**Kick-off: radio-controlled slope mower**

Road, rail and water authorities mow steep banks with hand tools or ropes, and people get hurt. They want to stand on level ground and send a machine up instead. We will build a radio-controlled hybrid slope mower on rubber tracks: petrol power for cutting, electric power for driving. Plan for 300 a year.

**Work**
- Banks up to 40°, up, down and across; turning on the spot.
- Cut at least 600 mm wide, with the height set by radio from 30 to 170 mm.
- At least 3.5 km/h on the level.
- At least 1.5 hours of mowing on one tank.
- Radio control out to 150 m.
- Rain, wet grass, dust and hidden stones.

**Limits**
- It travels on a trailer with 1,300 mm between its sides. No longer than 1,100 mm, and no higher than 700 mm when closed, to pass under guard rails.
- No more than 320 kg ready to work.
- The electric side is 24 V, to suit the chargers customers own, with 2,400 W for driving.
- Each lashing point takes 1,000 N downward.

**Safety**
- Blade guarding to ISO 5395. Blade tips stay under the 96.5 m/s of ANSI B71.
- A stop control on the machine, or loss of radio, must stop both driving and cutting. It must not roll away on the bank.

**Money and means**
- Works cost of about €9,500, for a list price near €19,000.
- We are a sheet-metal and welding shop. No single tool may cost more than €10,000, and final assembly is two fitters with hand tools and a hoist.

Please come back with a layout, the reasons behind it, and a plain list of what is met, what is missed and what must be tested.

## Design

### What a 40° bank asks

I budget 285 kg. Straight up, the slope pulls back with 285 × 9.81 × sin 40° = 1,797 N. Turning on the spot adds scrub: on the level, with friction of 0.8 and 772 mm of track on the ground, 2,796 × 0.8 × 0.772 / 4 = 432 N per track at a 1 m gauge.

Across the slope, the tracks' outer edges are 575 mm from the middle. The machine could tip only if its centre of mass were above 575 / tan 40° = 685 mm. The closed machine is lower than that.

### From the cut outwards

The width builds up from the blades. A 685 mm cut needs a 704 mm skirt. Lift linkages on both sides put the frame walls 800 mm apart over their outsides. Tracks 150 mm wide, 25 mm outside those, give 1,150 mm. A 600 mm cut would also pass, but it means more passes for trailer width that we already have.

| Question | Chosen | Weighed | Why it loses |
|---|---|---|---|
| Engine | On the lifting deck, blades on its crankshaft | On the frame, belt to a deck spindle | The deck moves 190 mm, so the belt changes length; a spindle and bearings add cost |
| Track gearing | In-line planetary, lying across | Worm gearbox, motor pointing forward | Motor and brake are 175 mm long and would run into the lift actuator's rear end or its bracket |
| Lift | Four linked cranks, two actuators | One actuator per corner | Two more actuators to buy and keep in step |
| Frame stiffness | Closed tube between the track frames | The rear box's 3 mm floor alone | Torsion constant about 1,300 mm⁴ against 1.1 million |
| Blades | Two, swinging | One rigid bar | A stone's blow goes straight into the crankshaft |

### An engine that rides with its blades

The bought 13 hp vertical-shaft engine is governed to 2,500 rpm. Tip speed is π × 0.685 × 2,500 / 60 = 90 m/s. Each blade weighs about 0.29 kg and pulls on its screw with about 5.4 kN, which is 35 MPa of shear in the 14 mm shank. The blade pulls below the carrier, so it also bends the screw; that stress must be worked out before release.

The steel skirt is closed all round at the height of the cutting edge and ends 6 mm below the edge. The skids end 8 mm below. Clippings leave under the skirt and through two flapped rear windows. Chain curtains hang at both ends of the frame.

A belt on the same crankshaft drives a 28 V, 2,500 W generator. Its length never changes as the deck lifts. Rated with the engine at 2,650 rpm, the generator gives about 2,360 W at 2,500 rpm, and then takes 2,360 / 262 = 9 N m before losses, out of 25 N m. The steepest climbs therefore leave less for cutting.

### Lifting it level

Deck, engine, generator and cutter weigh about 74 kg. Cranks with 220 mm arms form a parallelogram on each side, and a bent tube joins the front pair. The greatest torque is 726 N × 0.22 m = 160 N m. At a lever of about 104 mm that is 770 N per actuator. At the top of the lift the lever is shorter and the force about 800 N, against 2,500 N. A stroke of 99 mm covers cuts from 10 to 200 mm.

At the top, the deck clears the gearmotors by 4 mm. That fixes the cutting chamber at 60 mm deep over the edge.

### Pulling two tracks

Eleven teeth at 60 mm pitch give a pitch radius of 105 mm.

- **Needed:** 1,797 × 0.105 / 2 = 94 N m per sprocket; about 130 N m while turning on the bank, where less of the weight presses on the ground, or about 165 N m if track spikes double the scrub.
- **Given:** 1,200 W motor and 30:1 gearbox, 105 N m rated and 250 N m peak.
- **Speed:** 3,000 / 30 = 100 rpm × 0.66 m = 4.0 km/h.
- **Holding:** an 8 N m spring-applied brake gives 240 N m at each sprocket.
- **Bearings:** peak pull is 250 / 0.105 = 2,380 N. The sprocket overhangs two 6007 bearings, so the outer one sees 4.8 kN. Their housing takes this load and leaves the gearbox only torque.

The front idler slides 42 mm on a screw to tension the track.

### Two track frames that must not twist

Standing on two diagonal idlers puts about 1,398 N × 0.386 m = 540 N m into the cross member. An 80 × 60 × 4 tube sees 16 MPa of shear. It lies under the rear box, 123 mm above the ground. Weld stresses at its ends are higher and need strain gauges.

### Power, cables and stopping

Two 12 V, 32 Ah lead-acid batteries buffer the generator; they are the cheap choice. Battery cables are 25 mm², motor cables 10 mm². Cables to the deck hang in a loop from grommeted brackets, and the fuel hose has a free loop too.

The stop button, an open hood or the main switch drops one safe rail; on lost radio the control board's program switches off the same loads, and a separate watchdog drops the rail. The contactor opens, the brakes set, the ignition is earthed and both fuel valves shut. The antenna stands outside the steel.

### Made by a sheet-metal shop

| Pieces | Material | Process and what it asks |
|---|---|---|
| Walls, beams, bulkhead, brackets, deck, rails, blade carrier | S235, 3 to 8 mm; the carrier S700MC | Laser and bend: flat blanks, plain bends, tabs that set weld gaps |
| Cross member; cross tube | S235 tube | Sawn and drilled; bent |
| Nose, side panels, hood, rear box | DC01, 1.5 to 2 mm | Laser and bend, welded; door louvres punched |
| Idlers, middle wheels | Cast iron | Sand-cast with 2° draft, seats turned |
| Sprockets | Ductile iron | Sand-cast with teeth, bore turned and broached |
| Bearing housings, rollers, carrier hub | S235 | Turned |
| Bushes, pulleys | 11SMnPb30 | Turned, zinc plated |
| Drive shafts | C45 | Turned, keyseats milled |
| Blades; blade screws | 42CrMo4 | Laser-cut and bent; turned; both hardened |
| Tail pipe | Stainless 304 | Tube bent |
| Fuel tank | HDPE | Rotationally moulded |
| Front buffers; discharge flaps | EPDM; NBR | Moulded; cut from sheet |
| Control board | FR4 | Four-layer circuit board, varnished |

The tool limit rules out pressed panels and a blow-moulded tank. Engine, generator, gearmotors, actuators, tracks, bearings and the other electrics are bought.

### Assembly and getting back in

1. Weld and coat the frame, then strap in the tank.
2. Fit wheels, drives and the bench-built lift linkages.
3. Build engine, generator and cutter onto the deck, raise it and bolt it from below.
4. Fit electrics through the rear door, then the body, curtains and hood.
5. Lever on the tracks and tension them.

The belt is tensioned from above and changed through a hatch under the deck, with the cutter off. Changing batteries means taking off the rear curtain, because it covers two of their screws.

### Verdict on the brief

- **40° banks:** rated torque covers the slope's pull, but leaves only 11 N m per sprocket for rolling resistance, so long climbs are to be tested. Grip (a friction of 0.84 is needed), fore-and-aft balance and engine lubrication: to be tested. The engine's permitted tilt isn't shown: unless its maker allows 40° in every direction, its oil supply or the engine itself must change. With the 0.8 assumed above, plain rubber would slide from 39° and be 84 N short at 40°, so 148 steel spikes come in the box, one to be screwed into each track lug before work on banks. They reach 9 mm into the 11 mm lug and stand 6 mm out; the model shows the tracks without them. About 50 spikes are in the ground at once, which leaves each less than 2 N of that to find. Every 0.1 of friction lost on wet grass adds 214 N, or about 4 N per spike. A pull test on wet grass must prove them; they add scrub in turns.
- **Turning on the spot:** met on the level with 45 N m per sprocket on plain rubber; spikes could double that within the rated 105 N m, but their scrub is to be tested; on a 40° bank only on peak torque, not continuously, for a time still to be worked out from the motors' heating, and with grip to be tested.
- **Cut width and height:** met, 685 mm against 600 mm, and 10 to 200 mm against 30 to 170 mm.
- **Speed:** met, 4.0 km/h on the level against 3.5 km/h.
- **Running time:** 7.5 litres at an estimated 3.3 l/h gives over 2 hours; to be tested.
- **Radio at 150 m; rain, dust and stones:** to be tested, above all the blade carrier. In S235 it would be stressed close to its yield strength at speed, so it is cut from S700MC, with about three times the yield strength. Its weld to the hub must be proved in an overspeed run.
- **Size:** met, about 985 × 1,150 × 595 mm with the hood shut, standing on its spikes, against 1,100 × 1,300 × 700 mm.
- **Mass:** 285 kg by budget against 320 kg; not shown until the parts' masses are added up and the machine is weighed.
- **24 V, 2,400 W:** met at the motors, 2 × 1,200 W. At full power their drivers take up to 2 × 60 A, or 2,880 W, so the batteries must add about 520 W to the generator's 2,360 W, and feed the controls as well; how long they last is to be tested.
- **Lashing points:** the bracket itself is met, with about 41 MPa at 1,000 N against a yield strength of 235 MPa. The rear two are welded to 2 mm sheet, which is to be tested.
- **Tip speed:** met at the governed speed, 90 m/s against 96.5 m/s. The limit is reached at 2,690 rpm, 190 rpm higher; governing to 2,650 rpm would leave only 40 rpm for the governor's overshoot. The lower speed costs about 6% of the cutting and generator power. The overshoot is to be tested, and the governor set lower still if it passes 2,690 rpm.
- **ISO 5395:** skirt depth met, 6 mm below the edge against 3 mm. Thrown objects to be tested. Blade stopping time missed, since there is no clutch or blade brake. The engine needs a spring-applied flywheel brake, held off by the safe rail. Still to be worked out are its torque for the stopping time that the standard allows, its place at the flywheel, and an uprated safe rail, which has almost no current to spare. The model doesn't have this brake, and that holds up its release. Front chains of four links, 131 mm long, could swing round the skirt's edge into the blades, which are as little as 113 mm away with the deck right up. They have three links, 98 mm; the thrown-object test must cover the gap beneath them, which is 88 mm instead of 55.
- **Stop and loss of radio:** the stop button acts through the circuit, loss of radio through the control board's program. A program can hang, so a separate watchdog on the board reads the receiver too, and drops the safe rail when valid radio signals stop for half a second. All three are to be tested.
- **No rolling away:** met at the brakes, 240 N m against 94 N m per sprocket; grip to be tested.
- **Works cost and tool limit:** not costed; parts, labour and each tool must be priced before release. Running the cutter on the engine's own bearings, two actuators, lead-acid batteries and sand castings serve them.
- **300 a year, two fitters with hand tools and a hoist:** not shown; the hours and lifts of final assembly are still to be worked out.

design.py (build123d, millimetres) builds the pieces and their assembly, and ends with product, the parts list, where each made piece names the folder of its shop programs. Its other words: bodies: what moves as one, the first standing still; joins: how the copies of a body hold; joints: a tree, each at 0 in the pose drawn; stops: copies that meet at the end of a range; loops: pins that close a linkage; couples: gears, screws, belts and cables; rolls: how it runs on the floor; cables: drawn only; order: each copy with the way it comes from, and how far; show: about six seconds of the product at work; along: threaded on before the wire is fixed; yearly: how many are made in a year; spec: the ratings, loads, sizes and flows of such a product; drives: what moves each axis; tools: tool points with their payload. Part 1 of 5:

FILE: design.py
"""Radio-controlled hybrid slope mower on rubber tracks. The nose points to -x, the left side is -y, the hood stands open."""

from functools import cache
from math import acos, asin, atan2, cos, degrees, dist, pi, radians, sin, sqrt, tan

from build123d import *


LEFT, RIGHT = SIDES = (-1, 1)
UP, DOWN, FORE, AFT = (0, 0, 1), (0, 0, -1), (-1, 0, 0), (1, 0, 0)
SKIN, BOX_T, PLATE, WALL, HEAVY, LINK_T = 1.5, 2, 3, 4, 6, 8  # sheet and plate gauges
EDGE_BREAK = 0.3  # on the cut edges of sheet, before coating
CLEAR = {3: 3.4, 4: 4.5, 5: 5.5, 6: 6.6, 8: 9, 10: 11, 14: 14.5}  # clearance holes by thread
CLINCH_HOLE = {4: 5.4, 5: 6.4, 6: 8.7}
BEARING = {6007: (35, 62, 14), 6202: (15, 35, 11), 6204: (20, 47, 14)}  # bore, outside, width
PITCH = {3: 0.5, 4: 0.7, 5: 0.8, 6: 1, 8: 1.25, 10: 1.5, 12: 1.75, 14: 2}
LEAD_IN, SEAT_PRESS, RING_PRESS, ON_END = 0.5, 0.02, 0.01, (Align.CENTER, Align.CENTER, Align.MIN)

# Tracks and wheels
TRACK_Y, TRACK_W, LINKS = 500, 150, 37
CARCASS, LUG_H, CORD, HORN_H, HORN_GAP, TRACK_WINDOW = 15, 11, 13, 22, 46, (30, 22)
TREAD = CARCASS + LUG_H
IDLER_X, IDLER_R = 386, 62
MIDDLE_X, MIDDLE_R = -3, 54
ROLLER_XS, ROLLER_R = (-215, -115, 144, 237), 42
IDLER_Z, MIDDLE_Z, ROLLER_Z = (TREAD + r for r in (IDLER_R, MIDDLE_R, ROLLER_R))
RIM_W, RIM_T, HUB_D, HUB_W, WEB_T, IDLER_SPOKES, ROLLER_W = 42, 10, 60, 44, 12, 5, 42  # the treads bridge the track's windows
SPROCKET_X, SPROCKET_Z, TEETH, ROOT_R, TIP_R, TOOTH_PHASE = 182, 328, 11, 92, 105, 71
RING_R, RING_W, SPOKE_W, SPROCKET_HUB_D, SPROCKET_BOSS_D, SPROCKET_W = 77, 20, 20, 72, 60, 62
DRAFT = 2

# Chassis
WALL_Y = 400
INSIDE_Y = WALL_Y - WALL
BEAM_TOP, BEAM_BOTTOM, BEAM_W = 121, 53, 100
BEAM_Y, BEAM_GAP = TRACK_Y + BEAM_W / 2, BEAM_W - 2 * WALL
BEAM_NOSE, BEAM_FROM, BEAM_TO, WHEEL_SLOT = -418, -385, 362, 54
BEAM_TABS, BEAM_TAB_L = (-330, -60, 300), 30  # they set the gap between the beam's walls for welding
AXLE_ROOM, FORK_ROOM = 1, 1.4  # for paint and weld pull; the axle bolts draw the walls in
BUMPER_X, BUMPER_Z, BUMPER_TOP, BUMPER_SLOPE = -503, 193, 219, 32
SILL, SILL_SLOPE = (-405, 280), -4.3  # the wall's top edge
WALL_BOTTOM, TOWER_X, TOWER_END, TOWER_TOP, TOWER_R = 100, 77, 320, 400, 70
LOBE, LOBE_R, LOBE_HOLE, EAR = (72, 375), 45, 64, (64, 329)
SHORT_RIBS, TALL_RIB, TOWER_RIBS = (-267, -149), -5, (116, 226)
BULKHEAD_X, FLOOR_Z = 328, 183
BOX_X = BULKHEAD_X + PLATE
SHELF_X, SHELF_Z, SHELF_LIP = 247, 282, (300, 15)  # half length and depth of its lip
MEMBER_W, MEMBER_H, MEMBER_WALL, MEMBER_HOLE = 80, 60, 4, 16  # rectangular tube EN 10219
MEMBER_X, MEMBER_Y = BOX_X + PLATE + MEMBER_W / 2, INSIDE_Y - PLATE  # behind the floor's bend, from cheek to cheek
TUBE_NOTCH, PORT_W, PORT_Z, PORT_TO = (620, 36), 70, 203, 38  # ways through the front plate for the cross tube and the exhaust
DRAINS, DRAIN_D = [(462, y) for y in (-375, -100, 100, 375)], 8
TIE_DOWNS = ((-397, WALL_Y, 245), (418, INSIDE_Y + BOX_T, 259))
CURTAINS = ((-486, BUMPER_Z, 1), (458, FLOOR_Z, -1))  # each rail's x, z and the way to its screws: the chains hang outboard, out of the blades' reach
CHAINS, CHAIN_PITCH, CHAIN_LINKS, RAIL_DROP = 37, 19, (3, 4), 12.2  # with a fourth link the front chains could swing into the blades
RAIL_SCREW_X, RAIL_SCREW_YS = 29, (-324, 0, 324)

# Tensioner
FORK_W, TONGUE_X, TONGUE_W, TENSION_Z, LUG_X, LUG_L, LUG_SIDE = BEAM_GAP - FORK_ROOM, -264, 44, 134, -212, 20, 25
TENSION_TRAVEL, TENSION_SCREW_L, TENSION_NUT_H = (-12, 30), 110, 10.8  # the fork stops short of the first roller, before its slot ends

# Track drive, measured outward from the wall's outer face
SHAFT_D, SHAFT_IN, SHAFT_OUT, SHAFT_COLLAR = 35, -67, 130, 41
SEAT_INS, END_PLATE_D, SHAFT_TAP = (0, 46), 54, (26, 32)  # tapped and drilled depth
HOUSING_D, HOUSING_IN, HOUSING_L, FLANGE_D, FLANGE_T, SPIGOT_D, DRIVE_PCD = 76, -3.5, 66, 124, 12, 80, 100
KEY_W, KEY_H, KEY_L, KEY_SUNK, KEY_ATS = 10, 8, 56, 5, (-36, 100)  # 43 MPa on the flank at the rated torque, 104 at the peak
KEYSEAT_W, SHAFT_BEARING_W = KEY_W - SEAT_PRESS, BEARING[6007][2]
SHAFT_KEYWAY, CIRCLIP = (KEY_W, 20.8), (65, 2.15)  # keyway's width and reach from the axis; groove's diameter and width
GEARBOX_L, MOTOR_L, BRAKE_L, MOTOR_SQUARE, MOTOR_BOLTS, MOTOR_SHAFT, RATIO = 118, 135, 40, 120, 102, 19, 30

# Deck lift
PIVOT_XS, PIVOT_Z = (-345, 48), 227
ARM, LEVER, TIE, CRANK_ANGLE = 220, 109, 70, 108
CUT_HEIGHT, CUT_RANGE = 70, (10, 200)
CRANK_Y, PIN_D, EYE_D, AXLE_D, AXLE_L, AXLE_SPIGOT, AXLE_TAP = 368, 12, 14, 20, 27.2, 18, (17, 22)
CRANK_HUB_R, CRANK_DISC_R, CRANK_BOLT_R = 26, 44, 32
TUBE_D, TUBE_WALL, TUBE_BEND_R, TUBE_SLANT, TUBE_BOW, TUBE_ANGLE, TUBE_END, TUBE_KNEE = 30, 3, 45, 60, 115, 136, CRANK_Y - 2, 296  # the cross tube
LINK_Y = CRANK_Y - LINK_T - 1.2
BOSS_D, BOSS_NECK, BOSS_BORE, BOSS_MOUTH, BOSS_IN, BOSS_OUT, BOSS_FLOOR = 38, 30, 23, 32, -21, 15, 2
ACTUATOR, ACTUATOR_Y, ACTUATOR_SHUT, ACTUATOR_EYE = (-35, 330), 348, 259, 20
EYE_BOSS_D, EYE_SPIGOT, EYE_BOSS_L = 20, 16, CRANK_Y - ACTUATOR_Y - ACTUATOR_EYE / 2

# Deck and cutter, from the crankshaft's axis at the deck's top face
CUT_D, EDGE_Z, SKIRT_R, SKIRT_AHEAD, SKIRT_BELOW, SKIRT_SEAM = 685, -64, 352, 20, 6, 0.5  # ISO 5395 asks for 3 below the edge
SKIRT_H = SKIRT_BELOW - EDGE_Z - WALL
DISCHARGE, DISCHARGE_SPAN, DISCHARGE_ZS = 47.5, 45, (-20, -50)
FLAP_T, FLAP_SPAN, FLAP_TOP, FLAP_BOLT_Z, FLAP_BOLTS = 4, 51, -5, -12, (-22.5, -7.5, 7.5, 22.5)
DECK_PIN, DECK_EARS, DECK_EAR_Y, SKID_Z = (-94, -4), (-222, 280), 343, EDGE_Z - 8
RAIL_TABS, RAIL_TAB_W, RAIL_BEND_R, RAIL_BOLT_Y, RAIL_PLAY = (-200, 256), 32, 12, 330, 3
MOUNT_H, MOUNT_W, MOUNT_FOOT, MOUNT_YS, MOUNT_BOLT_YS = 36, 240, 32, (-190, 325), (-170, 170, 300)
ENGINE_PCD, CRANKSHAFT_D, CRANKSHAFT_L, CRANK_KEY = 254, 25.4, 80, 6.35  # SAE J609 vertical-shaft mounting
CRANK_KEYWAY, GENERATOR_KEYWAY = (CRANK_KEY, 15.7), (6, 12.3)
GENERATOR_Y, GENERATOR_BOLTS, GENERATOR_SHAFT = 234, 100, 19
SLIDE_W, SLIDE_YS, SLIDE_BOLTS, SLIDE_TRAVEL = 220, (-56, 58), (196, 56), (-22, 16)  # in to lay the belt on, out to take it up
JACK_X, JACK_Z, JACK_TAB, JACK_TAB_OUT = 78, 20, (24, 32), 10
MUFFLER, MUFFLER_YS, PIPE_D, PIPE_WALL, PIPE_BEND_R, PIPE_Y, PIPE_MOUTH = (-298, 42), (-100, 130), 25, 1.5, 38, 245, (-377, -36)
HATCH_R, HATCH_SCREW_X = 66, 78
PULLEY_Z, PULLEY_W, PULLEY_DS, GROOVE_W, GROOVE_DEPTH, GROOVE_ANGLE = 7, 26, (118, 76), 13, 13, 38  # ISO 4183, section SPA
CARRIER_T, CARRIER_HUB_D, CARRIER_SPIGOT, SPIGOT_SHORT, CARRIER_WASHER = 8, 50, 40, 0.5, (11.5, 56, 5)
BLADE_R, BLADE_T, BLADE_W, BLADE_DROP, BLADE_KNEES, BEVEL, BEVEL_FROM, WING, WING_FROM = 220, 4, 56, 14, (28, 54), 25, 60, 25, 66
CARRIER_Z = EDGE_Z + BLADE_DROP + BLADE_T
BLADE_PIN, BLADE_EYE, BLADE_SHOULDER, BLADE_HEAD_D, BLADE_HEAD_T, SPANNER_HOLES = 14, 20, BLADE_T + 0.3, 38, 8, 29
BLADE_THREAD_FROM, SPLIT_PIN_Z, BLADE_SCREW_L = 8.5, 23.7, 30  # from the screw's shoulder

# Body
BODY_TOP, TOP_SLOPE, NOSE_SLOPE, NOSE_LEAN = (-249, 487), -1.3, 27.2, -74
NOSE_TIP, NOSE_Y, CHEEK_X = (-502, 375), 300, -416
BAY_Y, BAY_END, BAY_FRONT, BAY_FRONT_Y = 274, 156, -214, 185  # the opening under the hood
WINDOW = ((-277, 389), (18, 353), (22, 395), (55, 427), (95, 427), (118, 407), (256, 407), (236, 441), (-161, 452))
CELL_PITCH, CELL_WEB = 21, 3
COVER_SCREWS, COVER_TOP_SCREWS, COVER_END = ((-360, 409), (-269, 407), (31, 459), (341, 462)), ((-130, 335), (70, 335)), 343
TOP_SCREW_X, TOP_SCREW_YS, NOSE_SCREW_YS = 313, (-340, -120, 120, 340), (-180, 0, 180)
COVER_LOBES = (((341, 436), 9), (COVER_SCREWS[-1], 8))
BUFFER_AT, BUFFER_L, BUFFER_H, BUFFER_W, BUFFER_Y, BUFFER_SCREWS, BUFFER_SEAT, BUFFER_HOLE = 66, 88, 28, 28, 382, 40, 13, 6.2
TANK_W, TANK_L, TANK_H, TANK_R, TANK_WALL, STRAP_Z, STRAP_W = 80, 620, 178, 10, 4, 430, 28
TANK_LINER, TANK_SQUEEZE, G_QUARTER = 3, 0.5, 13.16
FILLER, NECK_D, COLLAR_H, NECK_H, OUTLET, OUTLET_D = (277, 215), 40, 10, 32, (-20, 22), 14

# Rear box
BOX_Y, BOX_FRONT_TOP, BOX_REAR_TOP, BOX_REAR_X, BOX_CREASE, BOX_TAPER = INSIDE_Y + BOX_T, 448, (463, 428), 476, 280, 5
POCKET, POCKET_SIDE, POCKET_DEPTH, POCKET_SCREWS = (400, 377), 54, 24, 40
DOOR_W, DOOR_H, DOOR_R, DOOR_Z, DOORWAY, DOOR_SCREWS, DOOR_SCREW_PITCH = 730, 232, 12, 305, (680, 192), (5, 2), (176, 212)
GASKET_T, GASKET_SHUT, PULL_HOLE, PULL_UP, MAIN_SWITCH, MAIN_HOLE = 3, 2, (86, 30), 60, (425, 325), 22.3
LOUVRE_YS, LOUVRE, LOUVRES, LOUVRE_PITCH, FAN_SCREWS = (-200, 200), (80, 12, 6), 5, 19, 105
BEACON, STOP_BUTTON, ANTENNA = (370, 110), (372, 215), (372, 300)
BATTERY, POLE_X, POLE_GAP, BATTERY_STRAP_X, BATTERY_FOOT_Y, BATTERY_STOP = (77, 267, 170), 26, 205, 362, 294, (452, 200)
BATTERY_ROOM, BATTERY_LINER, STOP_PLAY, STOP_PLATE = 7, 10, 3, (280, 136)  # the blocks vary by 2 each way
CASE, CASE_Z, CASE_WALL, CASE_BOSS, CASE_STUDS, LID_SCREWS = (240, 136, 43), 263, 3, 5, (256, 90), (226, 122)
BOARD, BOARD_T, BOARD_R, BOARD_DROP, BOARD_HOLES = (210, 92), 1.6, 2, 12, [(12, -4), *((x, y) for x in (-101, 101) for y in (-42, 42))]
BOARD_LIFT = CASE_WALL + CASE_BOSS
PLUGS = {"left": -76, "engine": -49, "kill": -33, "starter": -18, "receiver": -1, "supply": 15, "safety": 38, "right": 73}  # along the board's top edge
PLUG_WAYS, PLUG_PITCH, PEG_D, PEG_INSET, SUPPLY_BACK = {"left": 12, "engine": 8, "kill": 2, "starter": 6, "receiver": 4, "supply": 2, "safety": 10, "right": 14}, 4.2, 3, 6.7, 2  # Molex Mini-Fit Jr. and Mega-Fit
LEADS = {"left actuator": ("left", -9, 6), "left brake": ("left", 0, 4), "left driver": ("left", 8, 4), "engine": ("engine", 0, 7), "kill": ("kill", 0, 4),  # plug, place in it, diameter
         "starter": ("starter", -6, 4), "valve": ("starter", 0, 4), "fan": ("starter", 6, 4), "receiver": ("receiver", 0, 4), "minus": ("supply", -3, 3.5), "plus": ("supply", 3, 3.5),
         "hood": ("safety", -10, 4), "beacon": ("safety", -4, 4), "stop": ("safety", 3, 6), "main": ("safety", 10, 4),
         "contactor": ("right", -12, 4), "right driver": ("right", -5, 4), "right brake": ("right", 3, 4), "right actuator": ("right", 12, 6)}
LEAD_LIFT = BOARD_LIFT + BOARD_T + 5
PANEL_Y, PANEL_ZS, PANEL_T, UNIT_SCREWS, DRIVER, DRIVER_SCREWS = 330, (358, 440), PLATE, 62, (337, 270), 120
UNITS = {"Starter solenoid": -275, "Earth bar": -175, "Receiver": -80, "Live fuses": -5, "Drive fuses": 78, "Fuse": 160, "Charge fuse": 224, "Contactor": 275}  # y of each on the panel
FUSE_PITCH, FUSE_ROWS, EARTH_PITCH, STUD_TOP = 26, 28, 22, 26
GROMMET_Y, GROMMET_ZS, GROMMET_D = 362, (353, 385, 417), 25
HANGER, HANGER_W = (97, 324, 370), 38  # where the cables to the deck hang from
CLIP_XS, CLIP_Y, CLIP_Z = (-200, -60, 100, 220), -385, 462

# Hood, along (u) and square to (v) its lower edge from the hinge
HINGE, HINGE_Y, HINGE_SLOT, HOOD_OPEN, HEEL_R = (-350, 487), 150, HEAVY + 0.4, 74, 5
HOOD_Y, HOOD_TOP_Y, HEM_V, EAVE_V, ROOF_V = 280, 200, 12, 43, 102
HOOD_FRONT, ROOF_FRONT, ROOF_REAR, EAVE_REAR, LEDGE_REAR, HOOD_REAR = 31, 55, 504, 530, 557, 566
VENTS, VENT_PITCH, VENT_W = 23, 18, 10
STRUT_FOOT, STRUT_HEAD, STRUT_Y, STRUT_TUBE, STRUT_STROKE = (-232, 497), (275, 2), 264.5, 136, (-104.5, 0.5)
BAR_SIDE, BAR_WALL, BAR_U, STIFFENER_D, STIFFENER_TO = 25, 2, HOOD_FRONT + SKIN, 8, 520
LATCH_X, LATCH_H, LATCH_W, LATCH_STOP_D, FINGER_NOTCH, FINGER_Y = 238, 16.3, 18, 7.1, (70, 13), 100
SWITCH_AT, EDGE_SWITCH_AT, MAGNET, MAGNET_UP = (-267, -215), (209, -160), (14, 30, 6), 9
LOOP_WIRE, LOOP_R, LOOP_LEG, LOOP_U = 3, 11, 14, 543


def toward(point, angle, length):
    return point[0] + length * cos(radians(angle)), point[1] + length * sin(radians(angle))


def on_line(point, slope, x):
    return x, point[1] + (x - point[0]) * tan(radians(slope))


def meet(a, slope_a, b, slope_b):
    return on_line(a, slope_a, a[0] + (on_line(b, slope_b, a[0])[1] - a[1]) / (tan(radians(slope_a)) - tan(radians(slope_b))))


def xyz(xz, y):
    return xz[0], y, xz[1]


def top(x, lift=0):
    return x, on_line(BODY_TOP, TOP_SLOPE, x)[1] + lift


def sill(x, lift=0):
    return x, on_line(SILL, SILL_SLOPE, x)[1] + lift


def heading(a, b):
    return degrees(atan2(b[1] - a[1], b[0] - a[0]))


def arm_angle(cut):
    return degrees(asin((cut - EDGE_Z + DECK_PIN[1] - PIVOT_Z) / ARM))


def lever_pin(angle):
    return toward((PIVOT_XS[0], PIVOT_Z), angle + CRANK_ANGLE, LEVER)


def strut_head(angle):
    return toward(toward(HINGE, angle, STRUT_HEAD[0]), angle + 90, STRUT_HEAD[1])


ARM_ANGLE = arm_angle(CUT_HEIGHT)
ARM_PINS = [toward((x, PIVOT_Z), ARM_ANGLE, ARM) for x in PIVOT_XS]
TIE_PINS = [toward((x, PIVOT_Z), ARM_ANGLE + CRANK_ANGLE, TIE) for x in PIVOT_XS]
LEVER_PIN, SPAN = lever_pin(ARM_ANGLE), PIVOT_XS[1] - PIVOT_XS[0]
DECK_X, DECK_Z = ARM_PINS[0][0] - DECK_PIN[0], CUT_HEIGHT - EDGE_Z
STRUT_L = dist(STRUT_FOOT, strut_head(HOOD_OPEN))
BUMPER_KNEE = (BUMPER_X, BUMPER_TOP)
CHEEK = on_line(BODY_TOP, NOSE_SLOPE, CHEEK_X)
NOSE_ROOT = meet(NOSE_TIP, NOSE_SLOPE, BODY_TOP, TOP_SLOPE)
CHIN = meet(NOSE_TIP, NOSE_LEAN, BUMPER_KNEE, BUMPER_SLOPE)
BOX_REAR_BOTTOM = (BOX_REAR_X, FLOOR_Z)
BOX_TOP_SLOPE, BOX_REAR_SLOPE = heading((BOX_X, BOX_FRONT_TOP), BOX_REAR_TOP), heading(BOX_REAR_BOTTOM, BOX_REAR_TOP)
TRACK_WHEELS = (((-IDLER_X, IDLER_Z), IDLER_R), ((IDLER_X, IDLER_Z), IDLER_R), ((SPROCKET_X, SPROCKET_Z), ROOT_R))


def at(point, way=UP, x=None):
    return Plane(point, x_dir=x, z_dir=way).location


def outward(side, xz, y):
    """On that side of the machine, y from its middle, with z pointing out."""
    return at(xyz(xz, side * y), (0, side, 0), AFT)


def inward(side, xz, y):
    return at(xyz(xz, side * y), (0, -side, 0), AFT)


def sloped(xz, slope, y=0):
    """On a face that rises rearward by slope, with z square to it."""
    return Pos(*xyz(xz, y)) * Rot(0, -slope, 0)


FLIP = Rot(180, 0, 0)
DECK, HOOD = Pos(DECK_X, 0, DECK_Z), sloped(HINGE, HOOD_OPEN)
ENGINE = DECK * Pos(0, 0, MOUNT_H)
DOOR = sloped(toward(BOX_REAR_BOTTOM, BOX_REAR_SLOPE, DOOR_Z - FLOOR_Z), BOX_REAR_SLOPE) * at((0, 0, 0), DOWN, (0, 1, 0))
BOX_SIDE = Pos(POCKET[0], -BOX_Y, BOX_CREASE) * Rot(90 - BOX_TAPER, 0, 0) * Pos(0, POCKET[1] - BOX_CREASE)
BOX_RIGHT = Pos(MAIN_SWITCH[0], BOX_Y, BOX_CREASE) * Rot(BOX_TAPER - 90, 0, 0) * Pos(0, BOX_CREASE - MAIN_SWITCH[1])
CONTROL = at((BOX_X + BATTERY[0] + BOX_T, 0, CASE_Z), AFT, (0, 1, 0))
BUFFERS = [sloped(toward(BUMPER_KNEE, BUMPER_SLOPE, BUFFER_AT), BUMPER_SLOPE, s * BUFFER_Y) for s in SIDES]
NOSE_SCREWS = [sloped(toward(CHIN, BUMPER_SLOPE, -16), BUMPER_SLOPE, y) for y in NOSE_SCREW_YS]
BUFFER_SCREW_AT = [b * Pos(x * BUFFER_SCREWS / 2, 0) for b in BUFFERS for x in SIDES]
TOP_SCREWS = [sloped(top(TOP_SCREW_X), TOP_SLOPE, y) for y in TOP_SCREW_YS]
RAIL_SCREWS = [Pos(x + way * RAIL_SCREW_X, y, z) for x, z, way in CURTAINS for y in RAIL_SCREW_YS]


def on_box(xy):
    return sloped(on_line(BOX_REAR_TOP, BOX_TOP_SLOPE, xy[0]), BOX_TOP_SLOPE, xy[1])


def on_bulkhead(y, z, lift=0):
    return at((BOX_X + lift, y, z), AFT, (0, 1, 0))


UNIT_Z = sum(PANEL_ZS) / 2
UNIT_SCREW_AT = [(y, UNIT_Z + k * UNIT_SCREWS / 2) for y in UNITS.values() for k in SIDES]
DRIVER_SCREW_AT = [(s * (DRIVER[0] - 12), DRIVER[1] + k * DRIVER_SCREWS / 2) for s in SIDES for k in SIDES]
PANEL_SCREW_AT = [(s * (PANEL_Y - 10), PANEL_ZS[0] + 14) for s in SIDES]
CASE_STUD_AT = [CONTROL * Pos(a * CASE_STUDS[0] / 2, b * CASE_STUDS[1] / 2) for a in SIDES for b in SIDES]
LID_SCREW_AT = [(a * LID_SCREWS[0] / 2, b * LID_SCREWS[1] / 2) for a in SIDES for b in SIDES]
BOARD_SCREW_AT = [(x, y - BOARD_DROP) for x, y in BOARD_HOLES]
GROMMET_AT = [(s * GROMMET_Y, z) for s in SIDES for z in GROMMET_ZS]
STRAP_SCREW_AT = [(s * (TANK_L / 2 + 20), STRAP_Z) for s in SIDES]
BATTERY_SCREWS = [Pos(x, s * y, FLOOR_Z) for x, y in ((BATTERY_STRAP_X, BATTERY_FOOT_Y), BATTERY_STOP) for s in SIDES]
BATTERIES = [(BOX_X + BATTERY[0] / 2, s * BATTERY[1] / 2, FLOOR_Z + PLATE) for s in SIDES]


# ---------------------------------------------------------------- Modelling helpers

def outline(*corners):
    """A face through (x, y) corners; a third number rounds that corner."""
    face = Face(Wire.make_polygon([c[:2] for c in corners]))
    for x, y, radius in (c for c in corners if len(c) == 3):
        face = face.fillet_2d(radius, [face.vertices().sort_by_distance((x, y, 0))[0]])
    return face


def normal(ring):
    return sum((a.cross(b) for a, b in zip(ring, ring[1:] + ring[:1])), Vector()).normalized()


def inset(ring, backs):
    """The polygon with its edges moved in by backs, as one (start, end) for each edge."""
    n, ways = normal(ring), [(b - a).normalized() for a, b in zip(ring, ring[1:] + ring[:1])]
    corners = []
    for k, p in enumerate(ring):
        before, after = p + n.cross(ways[k - 1]) * backs[k - 1], p + n.cross(ways[k]) * backs[k]
        turn = ways[k - 1].dot(n.cross(ways[k]))
        corners.append((before, after) if abs(turn) < 1e-3 else (before + ways[k - 1] * ((after - before).dot(n.cross(ways[k])) / turn),) * 2)
    return [(corners[k][1], corners[(k + 1) % len(ring)][0]) for k in range(len(ring))]


def folded(t, facets, radius=None, butts=(), gap=0):
    """A bent sheet from the flat facets of one of its faces; the first runs anticlockwise as seen from that side.
    Each facet is bent off the first one that shares an edge with it. Edges that meet other facets, or butts, stop short for a weld."""
    rings, radius = [[Vector(p) for p in facet] for facet in facets], radius or t
    sides = lambda ring: list(zip(ring, ring[1:] + ring[:1]))
    same = lambda e, f: (e[0] - f[0]).length + (e[1] - f[1]).length < 1e-3
    backs, bends = [[0] * len(ring) for ring in rings], []
    for k in range(1, len(rings)):
        if any(same(e, f) for ring in rings[:k] for e in sides(ring) for f in sides(rings[k])):
            rings[k].reverse()
        shared = [(j, a, b) for j in range(k) for a, e in enumerate(sides(rings[j])) for b, f in enumerate(sides(rings[k])) if same(e, f[::-1])]
        for count, (j, a, b) in enumerate(shared):
            start, end = sides(rings[j])[a]
            hinge = normal(rings[j]).cross(normal(rings[k]))
            angle, convex = normal(rings[j]).get_angle(normal(rings[k])), hinge.dot(end - start) > 0
            reach = t + 0.2 if count else radius + t * convex
            backs[j][a] = backs[k][b] = reach * tan(radians(angle / 2))
            if not count:
                bends.append((j, a, k, b, angle, hinge, -reach if convex else reach))
    for other in ([Vector(p) for p in butt] for butt in butts):
        for ring, back in zip(rings, backs):
            for k, (a, b) in enumerate(sides(ring)):
                if not back[k] and max(abs((p - other[0]).dot(normal(other))) for p in (a, b)) < 1e-3:
                    way, arm = (b - a).normalized(), sum(other, Vector()) / len(other) - a
                    corner = radians(normal(ring).cross(way).get_angle(arm - way * arm.dot(way)))
                    back[k] = gap + (t * sin(corner) if corner >= pi / 2 else t / tan(corner / 2))
    edges, solids = [inset(ring, back) for ring, back in zip(rings, backs)], []
    for ring, flat in zip(rings, edges):
        points = [p for edge in flat for p in edge]
        points = [p for p, q in zip(points, points[1:] + points[:1]) if (p - q).length > 1e-5]
        solids.append(Solid.extrude(Face(Wire.make_polygon(points)), normal(ring) * -t))
    for j, a, k, b, angle, hinge, reach in bends:
        (start, end), n = edges[j][a], normal(rings[j])
        way = (end - start).normalized()
        p = start + way * max(0, (edges[k][b][1] - start).dot(way))
        q = end + way * min(0, (edges[k][b][0] - end).dot(way))
        solids.append(Solid.revolve(Face(Wire.make_polygon([p, q, q - n * t, p - n * t])), angle, Axis(p + n * reach, hinge)))
    return solids[0].fuse(*solids[1:]).clean() if bends else solids[0]


def across(profile, half, other=None):
    """Facets of a section (x, z) that runs along y. The sheet lies to the right of the way that the section is drawn."""
    y0, y1 = (-half, half) if other is None else (half, other)
    return [[xyz(a, y0), xyz(b, y0), xyz(b, y1), xyz(a, y1)] for a, b in zip(profile, profile[1:])]


def mirrored(facet):
    return [(x, -y, z) for x, y, z in facet]


def wraps(wheels):
    """For a band that runs anticlockwise round wheels: the angles at which it meets and leaves each one."""
    leaves = [heading(a, b) - degrees(acos((r - s) / dist(a, b))) for (a, r), (b, s) in zip(wheels, wheels[1:] + wheels[:1])]
    return [(leaves[k - 1], leaves[k - 1] + (leaves[k] - leaves[k - 1]) % 360) for k in range(len(wheels))]


def band(wheels, grow):
    """The face inside that band, grown all round."""
    arcs = [[toward(centre, angle, r + grow) for angle in (a, (a + b) / 2, b)] for (centre, r), (a, b) in zip(wheels, wraps(wheels))]
    return Face(Wire([e for arc, after in zip(arcs, arcs[1:] + arcs[:1]) for e in (Edge.make_three_point_arc(*arc), Edge.make_line(arc[2], after[0]))]))


def link_places(shift):
    """One place for each link on the track's inner face: x along it, z pointing out. At shift 0 they meet the sprocket's teeth."""
    spans, runs = wraps(TRACK_WHEELS), []
    for (centre, r), (a, b), (after, s) in zip(TRACK_WHEELS, spans, TRACK_WHEELS[1:] + TRACK_WHEELS[:1]):
        runs += [(radians(b - a) * (r + CORD), centre, r, a, True), (dist(toward(centre, b, r), toward(after, b, s)), centre, r, b, False)]
    loop = sum(run[0] for run in runs)
    first, places = sum(run[0] for run in runs[:4]) + radians((TOOTH_PHASE - spans[2][0]) % 360) * (ROOT_R + CORD), []
    for link in range(LINKS):
        s = (first + (link + shift) * loop / LINKS) % loop
        for length, centre, r, angle, curved in runs:
            if s <= length:
                break
            s -= length
        angle += degrees(s / (r + CORD)) * curved
        places.append(sloped(toward(toward(centre, angle, r), angle + 90, 0 if curved else s), angle - 90))
    return places


# ---------------------------------------------------------------- Chassis weldment

def drive_holes():
    centre = (SPROCKET_X, SPROCKET_Z)
    return [Face(Wire.make_circle(r)).moved(Pos(*p)) for p, r in [(centre, SPIGOT_D / 2 + 0.3), *((toward(centre, a, DRIVE_PCD / 2), CLEAR[10] / 2) for a in range(0, 360, 90))]]


def tower_outline(grow=0):
    with BuildSketch() as tower:
        add(outline((TOWER_X - grow, BEAM_TOP), (TOWER_END + grow, BEAM_TOP), (TOWER_END + grow, 262 + grow), toward((SPROCKET_X, SPROCKET_Z), 40, TOWER_R + grow - 0.5), (TOWER_X - grow, LOBE[1])))
        for centre, r in (((SPROCKET_X, SPROCKET_Z), TOWER_R), (LOBE, LOBE_R), (EAR, 14)):
            with Locations(centre):
                Circle(r + grow)
    return tower.sketch


def make_side_wall():
    with BuildPart() as wall:
        with BuildSketch(Plane.XZ):
            add(outline((BUMPER_X, BUMPER_Z, 3), (-468, BUMPER_Z - 3, 10), (-355, WALL_BOTTOM, 20), (BOX_X, WALL_BOTTOM, 5), (BOX_X, TOWER_TOP), (TOWER_X, TOWER_TOP, 3),
                        sill(TOWER_X), (*meet(SILL, SILL_SLOPE, BUMPER_KNEE, BUMPER_SLOPE), 10), (*BUMPER_KNEE, 6)))
            with Locations([(x, PIVOT_Z) for x in PIVOT_XS]):
                Circle(BOSS_NECK / 2 + 0.1, mode=Mode.SUBTRACT)
            add(drive_holes(), mode=Mode.SUBTRACT)
        extrude(amount=WALL / 2, both=True)
    return wall.part


def make_tower_plate():
    with BuildPart() as plate:
        with BuildSketch(Plane.XZ):
            add(tower_outline())
            add(drive_holes(), mode=Mode.SUBTRACT)
            with Locations((167, BEAM_TOP), (267, BEAM_TOP)):  # drain notches
                RectangleRounded(35, 58, 8, mode=Mode.SUBTRACT)
            with Locations(EAR):
                Circle(CLEAR[6] / 2, mode=Mode.SUBTRACT)
            with Locations(LOBE):
                Circle(LOBE_HOLE / 2, mode=Mode.SUBTRACT)
        extrude(amount=HEAVY / 2, both=True)
    return plate.part


def beam_face(upper):
    """The beam's side up to z = upper, with its axle holes and the tensioner's slot."""
    low, high = BEAM_BOTTOM, BEAM_TOP - 2 * WALL - 1
    with BuildSketch() as side:
        add(outline((BEAM_NOSE - 8, IDLER_Z - 2, 22), (BEAM_FROM - 8, low, 25), (IDLER_X + 26, low, 32), (IDLER_X + 26, high, 24), (BEAM_TO, high), (BEAM_TO, upper),
                    (BEAM_FROM, upper), (BEAM_FROM, high), (BEAM_FROM - 17, high, 15)))
        with Locations((IDLER_X, IDLER_Z), (MIDDLE_X, MIDDLE_Z)):
            Circle(CLEAR[14] / 2, mode=Mode.SUBTRACT)
        with Locations([(x, ROLLER_Z) for x in ROLLER_XS]):
            Circle(CLEAR[10] / 2, mode=Mode.SUBTRACT)
        SlotCenterPoint((-351, IDLER_Z), (-IDLER_X + TENSION_TRAVEL[0] - 0.25, IDLER_Z), CLEAR[14], mode=Mode.SUBTRACT)
    return side.sketch


def make_left_track_beam():
    """The top runs in to the wall; y = 0 is the middle of the track."""
    outer, inner = -BEAM_W / 2, TRACK_Y - WALL_Y
    with BuildPart() as beam:
        add(folded(WALL, [[(-450, outer, BEAM_TOP), (450, outer, BEAM_TOP), (450, inner, BEAM_TOP), (-450, inner, BEAM_TOP)],
                          [(-450, outer, BEAM_TOP), (450, outer, BEAM_TOP), (450, outer, 0), (-450, outer, 0)]]))
        extrude(Plane.XZ * beam_face(BEAM_TOP + 1), amount=inner + 1, both=True, mode=Mode.INTERSECT)
        with BuildSketch(Plane.XY.offset(BEAM_TOP)):
            stop = TONGUE_X + TENSION_TRAVEL[1]
            add(outline((-450, -WHEEL_SLOT / 2), (stop, -WHEEL_SLOT / 2, 3), (stop, WHEEL_SLOT / 2, 3), (-450, WHEEL_SLOT / 2)))
            with Locations((IDLER_X, 0)):
                RectangleRounded(2 * IDLER_R + 8, WHEEL_SLOT, 3)
            with Locations((MIDDLE_X, 0)):
                RectangleRounded(2 * MIDDLE_R, WHEEL_SLOT, 3)
            with Locations([(x, (BEAM_GAP + WALL) / 2) for x in BEAM_TABS]):
                Rectangle(BEAM_TAB_L + 0.4, WALL + 0.2)
        extrude(amount=-WALL, mode=Mode.SUBTRACT)
    return beam.part


def make_right_track_beam():
    return mirror(make_left_track_beam(), Plane.XZ)


def make_beam_plate():
    with BuildPart() as plate:
        with BuildSketch(Plane.XZ):
            add(beam_face(BEAM_TOP - WALL))
            with Locations([(x, BEAM_TOP - WALL) for x in BEAM_TABS]):
                Rectangle(BEAM_TAB_L, 2 * WALL)
        extrude(amount=WALL / 2, both=True)
    return plate.part


def rib(height):
    with BuildPart() as plate:
        with BuildSketch(Plane.YZ):
            add(outline((6, 0), (62, 0), (62, 10, 5), (12, height, 4), (0, height), (0, 6)))
        extrude(amount=HEAVY / 2, both=True)
    return plate.part


def make_short_rib():
    return rib(88)


def make_tall_rib():
    return rib(150)


def exhaust_port():
    """The tail pipe blows under the bumper at mowing heights, and through this port with the deck right up."""
    end = toward(BUMPER_KNEE, BUMPER_SLOPE, PORT_TO)
    with BuildPart() as port:
        with BuildSketch(Plane.XZ.offset(-PIPE_Y)):
            add(outline((BUMPER_X - 5, PORT_Z), (BUMPER_X + 10, PORT_Z), toward(end, BUMPER_SLOPE - 90, 10), toward(end, BUMPER_SLOPE + 90, 5), (BUMPER_X - 5, end[1])))
        extrude(amount=PORT_W / 2, both=True)
    return port.part


def make_front_plate():
    edge = on_line(BUMPER_KNEE, BUMPER_SLOPE, SILL[0])
    with BuildPart() as plate:
        add(folded(PLATE, across([(-445, BUMPER_Z), (BUMPER_X, BUMPER_Z), BUMPER_KNEE, edge], INSIDE_Y)))
        for places, d in ((NOSE_SCREWS, CLINCH_HOLE[6]), (RAIL_SCREWS[:3], CLINCH_HOLE[5]), (BUFFER_SCREW_AT, 5)):
            with Locations(places):
                Hole(d / 2, PLATE + 1)
        with BuildSketch(Plane(sloped(edge, BUMPER_SLOPE))):
            RectangleRounded(2 * TUBE_NOTCH[1], TUBE_NOTCH[0], 10)
        extrude(amount=-PLATE, mode=Mode.SUBTRACT)
        add(exhaust_port(), mode=Mode.SUBTRACT)
    return plate.part


def make_bulkhead():
    """Front wall and floor of the rear box; its top flange carries the body."""
    floor_end = toward(BOX_REAR_BOTTOM, BOX_REAR_SLOPE, PLATE)[0] - BOX_T - 0.05
    with BuildPart() as plate:
        add(folded(PLATE, across([(floor_end, FLOOR_Z), (BULKHEAD_X, FLOOR_Z), top(BULKHEAD_X, -SKIN - PLATE), top(TOP_SCREW_X - 11, -SKIN - PLATE)], INSIDE_Y)))
        for places, d in ((TOP_SCREWS, CLINCH_HOLE[6]), (RAIL_SCREWS[3:], CLINCH_HOLE[5]), (BATTERY_SCREWS[:2], CLEAR[6]), ([(*p, FLOOR_Z) for p in DRAINS], DRAIN_D)):
            with Locations(places):
                Hole(d / 2, 2 * PLATE)
        with BuildSketch(Plane.XY.offset(FLOOR_Z)):  # the battery stop slides up to the blocks
            with Locations([(BATTERY_STOP[0], s * BATTERY_STOP[1]) for s in SIDES]):
                SlotCenterToCenter(2 * STOP_PLAY, CLEAR[6])
        extrude(amount=PLATE, mode=Mode.SUBTRACT)
        for spots, d in ((DRIVER_SCREW_AT, CLINCH_HOLE[5]), (PANEL_SCREW_AT + STRAP_SCREW_AT, CLINCH_HOLE[6]), (GROMMET_AT, GROMMET_D)):
            with Locations([on_bulkhead(*p) for p in spots]):
                Hole(d / 2, 2 * PLATE)
    return plate.part


def make_tank_shelf():
    """Also the cross member between the two drive towers."""
    (y, lip), z = SHELF_LIP, SHELF_Z
    with BuildPart() as shelf:
        add(folded(PLATE, [[(SHELF_X, y, z), (SHELF_X, -y, z), (SHELF_X + 10, -y, z), (SHELF_X + 10, -INSIDE_Y, z), (BULKHEAD_X, -INSIDE_Y, z), (BULKHEAD_X, INSIDE_Y, z), (SHELF_X + 10, INSIDE_Y, z), (SHELF_X + 10, y, z)],
                           [(SHELF_X, y, z), (SHELF_X, -y, z), (SHELF_X, -y, z - lip), (SHELF_X, y, z - lip)]]))
    return shelf.part


def make_front_cheek():
    """Ties the track beam's nose to the front plate, against the push of a side slope."""
    with BuildPart() as cheek:
        with BuildSketch(Plane.XZ):
            add(outline((BUMPER_X + 3, BUMPER_Z, 3), (BUMPER_X + 3, 106, 55), (-345, 106, 5), (-345, BUMPER_Z, 5)))
        extrude(amount=HEAVY / 2, both=True)
    return cheek.part


def make_rear_cheek():
    with BuildPart() as cheek:
        with BuildSketch(Plane.XZ):
            add(outline((305, 106, 5), (466, 106, 30), (466, 172, 5), (440, FLOOR_Z), (305, FLOOR_Z, 5)))
        extrude(amount=PLATE / 2, both=True)
    return cheek.part


def make_cross_member():
    """Under the rear box: it keeps the two track frames from twisting against each other. Its holes lead to the battery strap's screws, and drain it."""
    with BuildPart() as member:
        with BuildSketch(Plane.XZ):
            RectangleRounded(MEMBER_W, MEMBER_H, 2 * MEMBER_WALL)
            RectangleRounded(MEMBER_W - 2 * MEMBER_WALL, MEMBER_H - 2 * MEMBER_WALL, MEMBER_WALL, mode=Mode.SUBTRACT)
        extrude(amount=MEMBER_Y, both=True)
        with Locations((BATTERY_STRAP_X - MEMBER_X, 0)), GridLocations(0, 2 * BATTERY_FOOT_Y, 1, 2):
            Hole(MEMBER_HOLE / 2)
    return member.part


def make_tie_down():
    with BuildPart() as bracket:
        add(folded(PLATE, across([(-25, 0), (-25, 24), (25, 24), (25, 0)], 17)))
        with Locations((0, -20, 24)):
            Hole(13, PLATE + 1)
    return bracket.part


def make_pivot_boss():
    with BuildPart() as boss:
        with BuildSketch(Plane.XZ):
            Polygon((BOSS_BORE / 2, BOSS_IN), (BOSS_NECK / 2, BOSS_IN), (BOSS_NECK / 2, 0), (BOSS_D / 2, 0), (BOSS_D / 2, BOSS_OUT), (BOSS_MOUTH / 2, BOSS_OUT),
                    (BOSS_MOUTH / 2, BOSS_FLOOR), (BOSS_BORE / 2, BOSS_FLOOR), align=None)
        revolve(axis=Axis.Z)
        ends = boss.edges().filter_by(GeomType.CIRCLE).group_by(Axis.Z)
        chamfer(ends[0] + ends[-1], LEAD_IN)
    return boss.part


def make_left_actuator_bracket():
    """Joggled in from the wall to the plane of the cranks."""
    x, z = ACTUATOR
    wall, plane, x0, x1 = -INSIDE_Y, -CRANK_Y - LINK_T, x - 65, x + 15
    with BuildPart() as bracket:
        add(folded(LINK_T, [[(x0, wall, 145), (x1, wall, 145), (x1, wall, 195), (x0, wall, 195)], [(x0, wall, 195), (x1, wall, 195), (x1, plane, 250), (x0, plane, 250)],
                            [(x0, plane, 250), (x1, plane, 250), (x1, plane, z + 15), (x - 25, plane, z + 15), (x0, plane, 305)]], radius=10))
        fillet(bracket.edges().filter_by(Axis.Y).group_by(Axis.Z)[-1], 12)
        with Locations(outward(LEFT, ACTUATOR, CRANK_Y)):
            Hole(EYE_SPIGOT / 2 + 0.1, LINK_T + 1)
    return bracket.part


def make_right_actuator_bracket():
    return mirror(make_left_actuator_bracket(), Plane.XZ)


def make_cable_hanger():
    """About its grommet."""
    reach, half = INSIDE_Y - HANGER[1], HANGER_W / 2
    with BuildPart() as hanger:
        with BuildSketch():
            add(outline((half, reach), (-half, reach), (-half, -half, 15), (half, -half, 15)))
            Circle(GROMMET_D / 2, mode=Mode.SUBTRACT)
        extrude(amount=-PLATE)
    return hanger.part


def make_tension_lug():
    with BuildPart() as lug:
        with BuildSketch(Plane.YZ):
            with Locations((0, LUG_SIDE / 2)):
                Rectangle(LUG_SIDE, LUG_SIDE)
            with Locations((0, TENSION_Z - BEAM_TOP)):
                Circle(12 / 2, mode=Mode.SUBTRACT)
        extrude(amount=LUG_L)
    return lug.part


def make_lug_web():
    """Braces the tension lug from the wall, where its y = 0 lies."""
    reach = TRACK_Y - LUG_SIDE / 2 - WALL_Y
    with BuildPart() as web:
        with BuildSketch(Plane.YZ):
            add(outline((6, 0), (reach, 0), (reach, LUG_SIDE - 5), (0, LUG_SIDE - 5), (0, 6)))
        extrude(amount=HEAVY / 2, both=True)
    return web.part


# ---------------------------------------------------------------- Rear box

def box_y(z):
    return BOX_Y - max(z - BOX_CREASE, 0) * tan(radians(BOX_TAPER))


def box_corner(xz, side=LEFT):
    return xyz(xz, side * box_y(xz[1]))


BOX_KNEE = meet(BOX_REAR_TOP, BOX_REAR_SLOPE, (0, BOX_CREASE), 0)
BOX_ROOF = [box_corner((BOX_X, BOX_FRONT_TOP)), box_corner(BOX_REAR_TOP), box_corner(BOX_REAR_TOP, RIGHT), box_corner((BOX_X, BOX_FRONT_TOP), RIGHT)]
BOX_BACK = [*(box_corner(p) for p in (BOX_REAR_TOP, BOX_KNEE, BOX_REAR_BOTTOM)), *(box_corner(p, RIGHT) for p in (BOX_REAR_BOTTOM, BOX_KNEE, BOX_REAR_TOP))]
DOOR_SCREW_AT = [DOOR * p for p in GridLocations(*DOOR_SCREW_PITCH, *DOOR_SCREWS).local_locations]


def make_box_shell():
    with BuildPart() as shell:
        add(folded(BOX_T, [BOX_ROOF, BOX_BACK]))
        with BuildSketch(Plane(DOOR)):
            RectangleRounded(*DOORWAY, 15)
        extrude(amount=-BOX_T, mode=Mode.SUBTRACT)
        for places, d in ((DOOR_SCREW_AT, CLINCH_HOLE[6]), ([on_box(BEACON), on_box(ANTENNA)], 12.5), ([on_box(STOP_BUTTON)], 22.3)):  # IEC 60947-5-1 hole for the stop button
            with Locations(places):
                Hole(d / 2, BOX_T + 1)
    return shell.part


def box_end():
    crease = [box_corner((BOX_X, BOX_CREASE)), box_corner(BOX_KNEE)]
    return folded(BOX_T, [[*crease, BOX_ROOF[1], BOX_ROOF[0]], [*crease, box_corner(BOX_REAR_BOTTOM), box_corner((BOX_X, FLOOR_Z))]], butts=[BOX_ROOF, BOX_BACK], gap=0.25)


def make_left_box_end():
    with BuildPart() as end:
        add(box_end())
        with BuildSketch(Plane(BOX_SIDE)):
            RectangleRounded(POCKET_SIDE - 2, POCKET_SIDE - 2, 3)
        extrude(amount=-BOX_T, mode=Mode.SUBTRACT)
    return end.part


def make_right_box_end():
    """Carries the main switch."""
    with BuildPart() as end:
        add(box_end().mirror(Plane.XZ))
        with BuildSketch(Plane(BOX_RIGHT)):
            Circle(MAIN_HOLE / 2)
            with GridLocations(0, POCKET_SCREWS, 1, 2):
                Circle(CLEAR[5] / 2)
        extrude(amount=-BOX_T, mode=Mode.SUBTRACT)
    return end.part


def make_switch_pocket():
    r = POCKET_SIDE / 2 + BOX_T
    back = [(-r, -r, -POCKET_DEPTH), (-r, r, -POCKET_DEPTH), (r, r, -POCKET_DEPTH), (r, -r, -POCKET_DEPTH)]
    with BuildPart() as pocket:
        add(folded(BOX_T, [back, *([a, b, (*b[:2], 0), (*a[:2], 0)] for a, b in zip(back, back[1:] + back[:1]))]))
        Hole(28.5 / 2)
        with GridLocations(POCKET_SCREWS, 0, 2, 1):
            Hole(CLINCH_HOLE[4] / 2)
    return pocket.part

def make_door():
    """Air comes in by the left louvres and their filter, and the fan blows it out by the right ones."""
    length, width, height = LOUVRE
    with BuildPart() as hood:
        Wedge(length, height, width, height, width, length - height, width, rotation=(90, 0, 0), align=(Align.CENTER, Align.MIN, Align.CENTER))
    louvres = [Pos(y, (k - (LOUVRES - 1) / 2) * LOUVRE_PITCH) for y in LOUVRE_YS for k in range(LOUVRES)]
    with BuildPart() as door:
        with BuildSketch():
            RectangleRounded(DOOR_W, DOOR_H, DOOR_R)
            with GridLocations(*DOOR_SCREW_PITCH, *DOOR_SCREWS):
                Circle(CLEAR[6] / 2, mode=Mode.SUBTRACT)
            with Locations((LOUVRE_YS[1], 0)), GridLocations(FAN_SCREWS, FAN_SCREWS, 2, 2):
                Circle(CLEAR[5] / 2, mode=Mode.SUBTRACT)
            with Locations((0, PULL_UP)):
                Rectangle(*PULL_HOLE, mode=Mode.SUBTRACT)
        extrude(amount=SKIN)
        with Locations([p * Pos(0, 0, SKIN) for p in louvres]):
            add(hood.part)
        with Locations(louvres):
            add(hood.part, mode=Mode.SUBTRACT)
    return door.part


def hat_strap(half, height, foot, hole):
    with BuildPart() as strap:
        add(folded(BOX_T, across([(foot + 12, 0), (half, 0), (half, height), (-half, height), (-half, 0), (-foot - 12, 0)], STRAP_W / 2)))
        with GridLocations(2 * foot, 0, 2, 1):
            Hole(hole / 2, BOX_T + 1)
    return strap.part


def make_battery_strap():
    return hat_strap(BATTERY[1] + BATTERY_ROOM, BATTERY[2] + BATTERY_ROOM, BATTERY_FOOT_Y, CLINCH_HOLE[6])


def make_battery_stop():
    """Keeps the batteries against the bulkhead, and carries the control case."""
    (x, y), back, (wide, high) = BATTERY_STOP, BOX_X + BATTERY[0], STOP_PLATE
    with BuildPart() as stop:
        add(folded(BOX_T, across([(x + 12, 0), (back, 0), (back, high)], y + 20)))
        with BuildSketch(Plane.YZ.offset(back)):
            for s in SIDES:
                add(outline((s * wide / 2, high), (s * wide / 2, 22, 10), (s * (y + 20), 22), (s * (y + 20), high)))
            with Locations((0, CASE_Z - FLOOR_Z - PLATE)), GridLocations(*CASE_STUDS, 2, 2):
                Circle(5 / 2)
        extrude(amount=BOX_T, mode=Mode.SUBTRACT)
        with Locations((x, 0)), GridLocations(0, 2 * y, 1, 2):
            Hole(CLINCH_HOLE[6] / 2)
        with Locations((CURTAINS[1][0] - RAIL_SCREW_X, 0)):  # room for the curtain's nut
            Hole(16 / 2)
    return stop.part


def make_tank_strap():
    return hat_strap(TANK_L / 2 + 2, TANK_W + TANK_LINER - TANK_SQUEEZE, STRAP_SCREW_AT[1][0], CLEAR[6])


def tank_body(wall, more_neck=0):
    """The tank's shape that far inside its skin. Its back lies on x = 0, its bottom on z = 0."""
    with BuildPart() as body:
        with Locations((-TANK_W / 2, 0, TANK_H / 2)):
            Box(TANK_W - 2 * wall, TANK_L - 2 * wall, TANK_H - 2 * wall)
        fillet(body.edges(), TANK_R - wall)
        with Locations((FILLER[0] - BULKHEAD_X, FILLER[1], TANK_H - TANK_R)):
            Cylinder(NECK_D / 2 - wall, TANK_R + COLLAR_H + more_neck, align=ON_END)
        fillet([e for e in body.edges().filter_by(GeomType.CIRCLE) if abs(e.radius + wall - NECK_D / 2) < 0.01 and e.center().Z < TANK_H + 1], 3 + wall)
    return body.part


def make_fuel_tank():
    """7.5 litres."""
    with BuildPart() as tank:
        add(tank_body(0))
        add(tank_body(TANK_WALL), mode=Mode.SUBTRACT)
        with Locations(at((-TANK_W, *OUTLET), FORE)):
            Hole(OUTLET_D / 2, TANK_WALL + 1)
    return tank.part


def make_electrics_panel():
    """Wired on the bench and put in through the door."""
    low, high = PANEL_ZS
    with BuildPart() as panel:
        with BuildSketch():
            add(outline((-PANEL_Y, low, 3), (PANEL_Y, low, 3), (PANEL_Y, low + 40, 3), (PANEL_Y - 30, high, 3), (30 - PANEL_Y, high, 3), (-PANEL_Y, low + 40, 3)))
            for spots, d in ((UNIT_SCREW_AT, 5), (PANEL_SCREW_AT, CLEAR[6])):
                with Locations(spots):
                    Circle(d / 2, mode=Mode.SUBTRACT)
        extrude(amount=PANEL_T)
    return panel.part


def make_control_board():
    with BuildPart() as board:
        with BuildSketch():
            RectangleRounded(*BOARD, BOARD_R)
            with Locations(BOARD_HOLES):
                Circle(3.2 / 2, mode=Mode.SUBTRACT)
            for name, ways in PLUG_WAYS.items():  # for the headers' pegs
                with Locations((PLUGS[name], BOARD[1] / 2 - PEG_INSET - SUPPLY_BACK * (name == "supply"))), GridLocations((ways / 2 - 1) * PLUG_PITCH, 0, 2 if ways > 4 else 1, 1):
                    Circle(PEG_D / 2, mode=Mode.SUBTRACT)
        extrude(amount=BOARD_T)
    return board.part


def make_curtain_rail():
    """The chains' top links stand up through the slots, and a rod runs through them."""
    with BuildPart() as rail:
        add(folded(BOX_T, across([(-14, BOX_T - RAIL_DROP), (13, BOX_T - RAIL_DROP), (20, 0), (RAIL_SCREW_X + 10, 0)], 375)))
        with BuildSketch(Plane.XY.offset(-RAIL_DROP)):
            with Locations((-2, 0)), GridLocations(0, CHAIN_PITCH, 1, CHAINS):
                SlotOverall(19, 5)
        extrude(amount=BOX_T, mode=Mode.SUBTRACT)
        with Locations([(RAIL_SCREW_X, y) for y in RAIL_SCREW_YS]):
            Hole(CLEAR[5] / 2, BOX_T + 1)
    return rail.part


# ---------------------------------------------------------------- Running gear

def bearing_bores(width, number):
    """Two N7 seats with a shoulder for the outer rings between them, as a half section."""
    outside, wide = BEARING[number][1] - SEAT_PRESS, BEARING[number][2]
    seat = [(outside / 2 + LEAD_IN, width / 2), (outside / 2, width / 2 - LEAD_IN), (outside / 2, width / 2 - wide), (outside / 2 - 3, width / 2 - wide)]
    return outline((0, width / 2), *seat, *((r, -z) for r, z in seat[::-1]), (0, -width / 2))


def wheel_casting(radius, spokes, stock=0):
    """Rim, web and hub, drafted from the middle; stock is left on the tread and the hub's faces."""
    lean = lambda height: height * tan(radians(DRAFT))
    hub, rim = HUB_W / 2 + stock, RIM_W / 2
    upper = [(radius + stock * 0.7, rim), (radius - RIM_T + lean(rim), rim, 1.5), (radius - RIM_T, WEB_T / 2, 3), (HUB_D / 2, WEB_T / 2, 3), (HUB_D / 2 - lean(hub), hub), (0, hub)]
    with BuildPart() as wheel:
        with BuildSketch(Plane.XZ):
            add(outline(*([(radius + stock, 0)] if stock else []), *upper, *((c[0], -c[1], *c[2:]) for c in upper[::-1])))
        revolve(axis=Axis.Z)
        if spokes:
            with BuildSketch() as windows:
                Circle(radius - RIM_T - 3.5)
                Circle(HUB_D / 2 + 3.5, mode=Mode.SUBTRACT)
                with PolarLocations(radius / 2, spokes):
                    Rectangle(radius, 14, mode=Mode.SUBTRACT)
                fillet(windows.vertices(), 5)
            extrude(amount=WEB_T, both=True, taper=-DRAFT, mode=Mode.SUBTRACT)
    return wheel.part


def cast_wheel(radius, spokes):
    with BuildPart() as wheel:
        add(wheel_casting(radius, spokes))
        chamfer([e for e in wheel.edges().filter_by(GeomType.CIRCLE) if abs(e.radius - radius) < 0.01], 1.5)
        revolve(Plane.XZ * bearing_bores(HUB_W, 6204), Axis.Z, mode=Mode.SUBTRACT)
    return wheel.part


def make_idler():
    return cast_wheel(IDLER_R, IDLER_SPOKES)


def make_middle_wheel():
    return cast_wheel(MIDDLE_R, 0)


def make_roller():
    with BuildPart() as roller:
        Cylinder(ROLLER_R, ROLLER_W)
        chamfer(roller.edges().filter_by(GeomType.CIRCLE), 1.5)
        revolve(Plane.XZ * bearing_bores(ROLLER_W, 6202), Axis.Z, mode=Mode.SUBTRACT)
    return roller.part
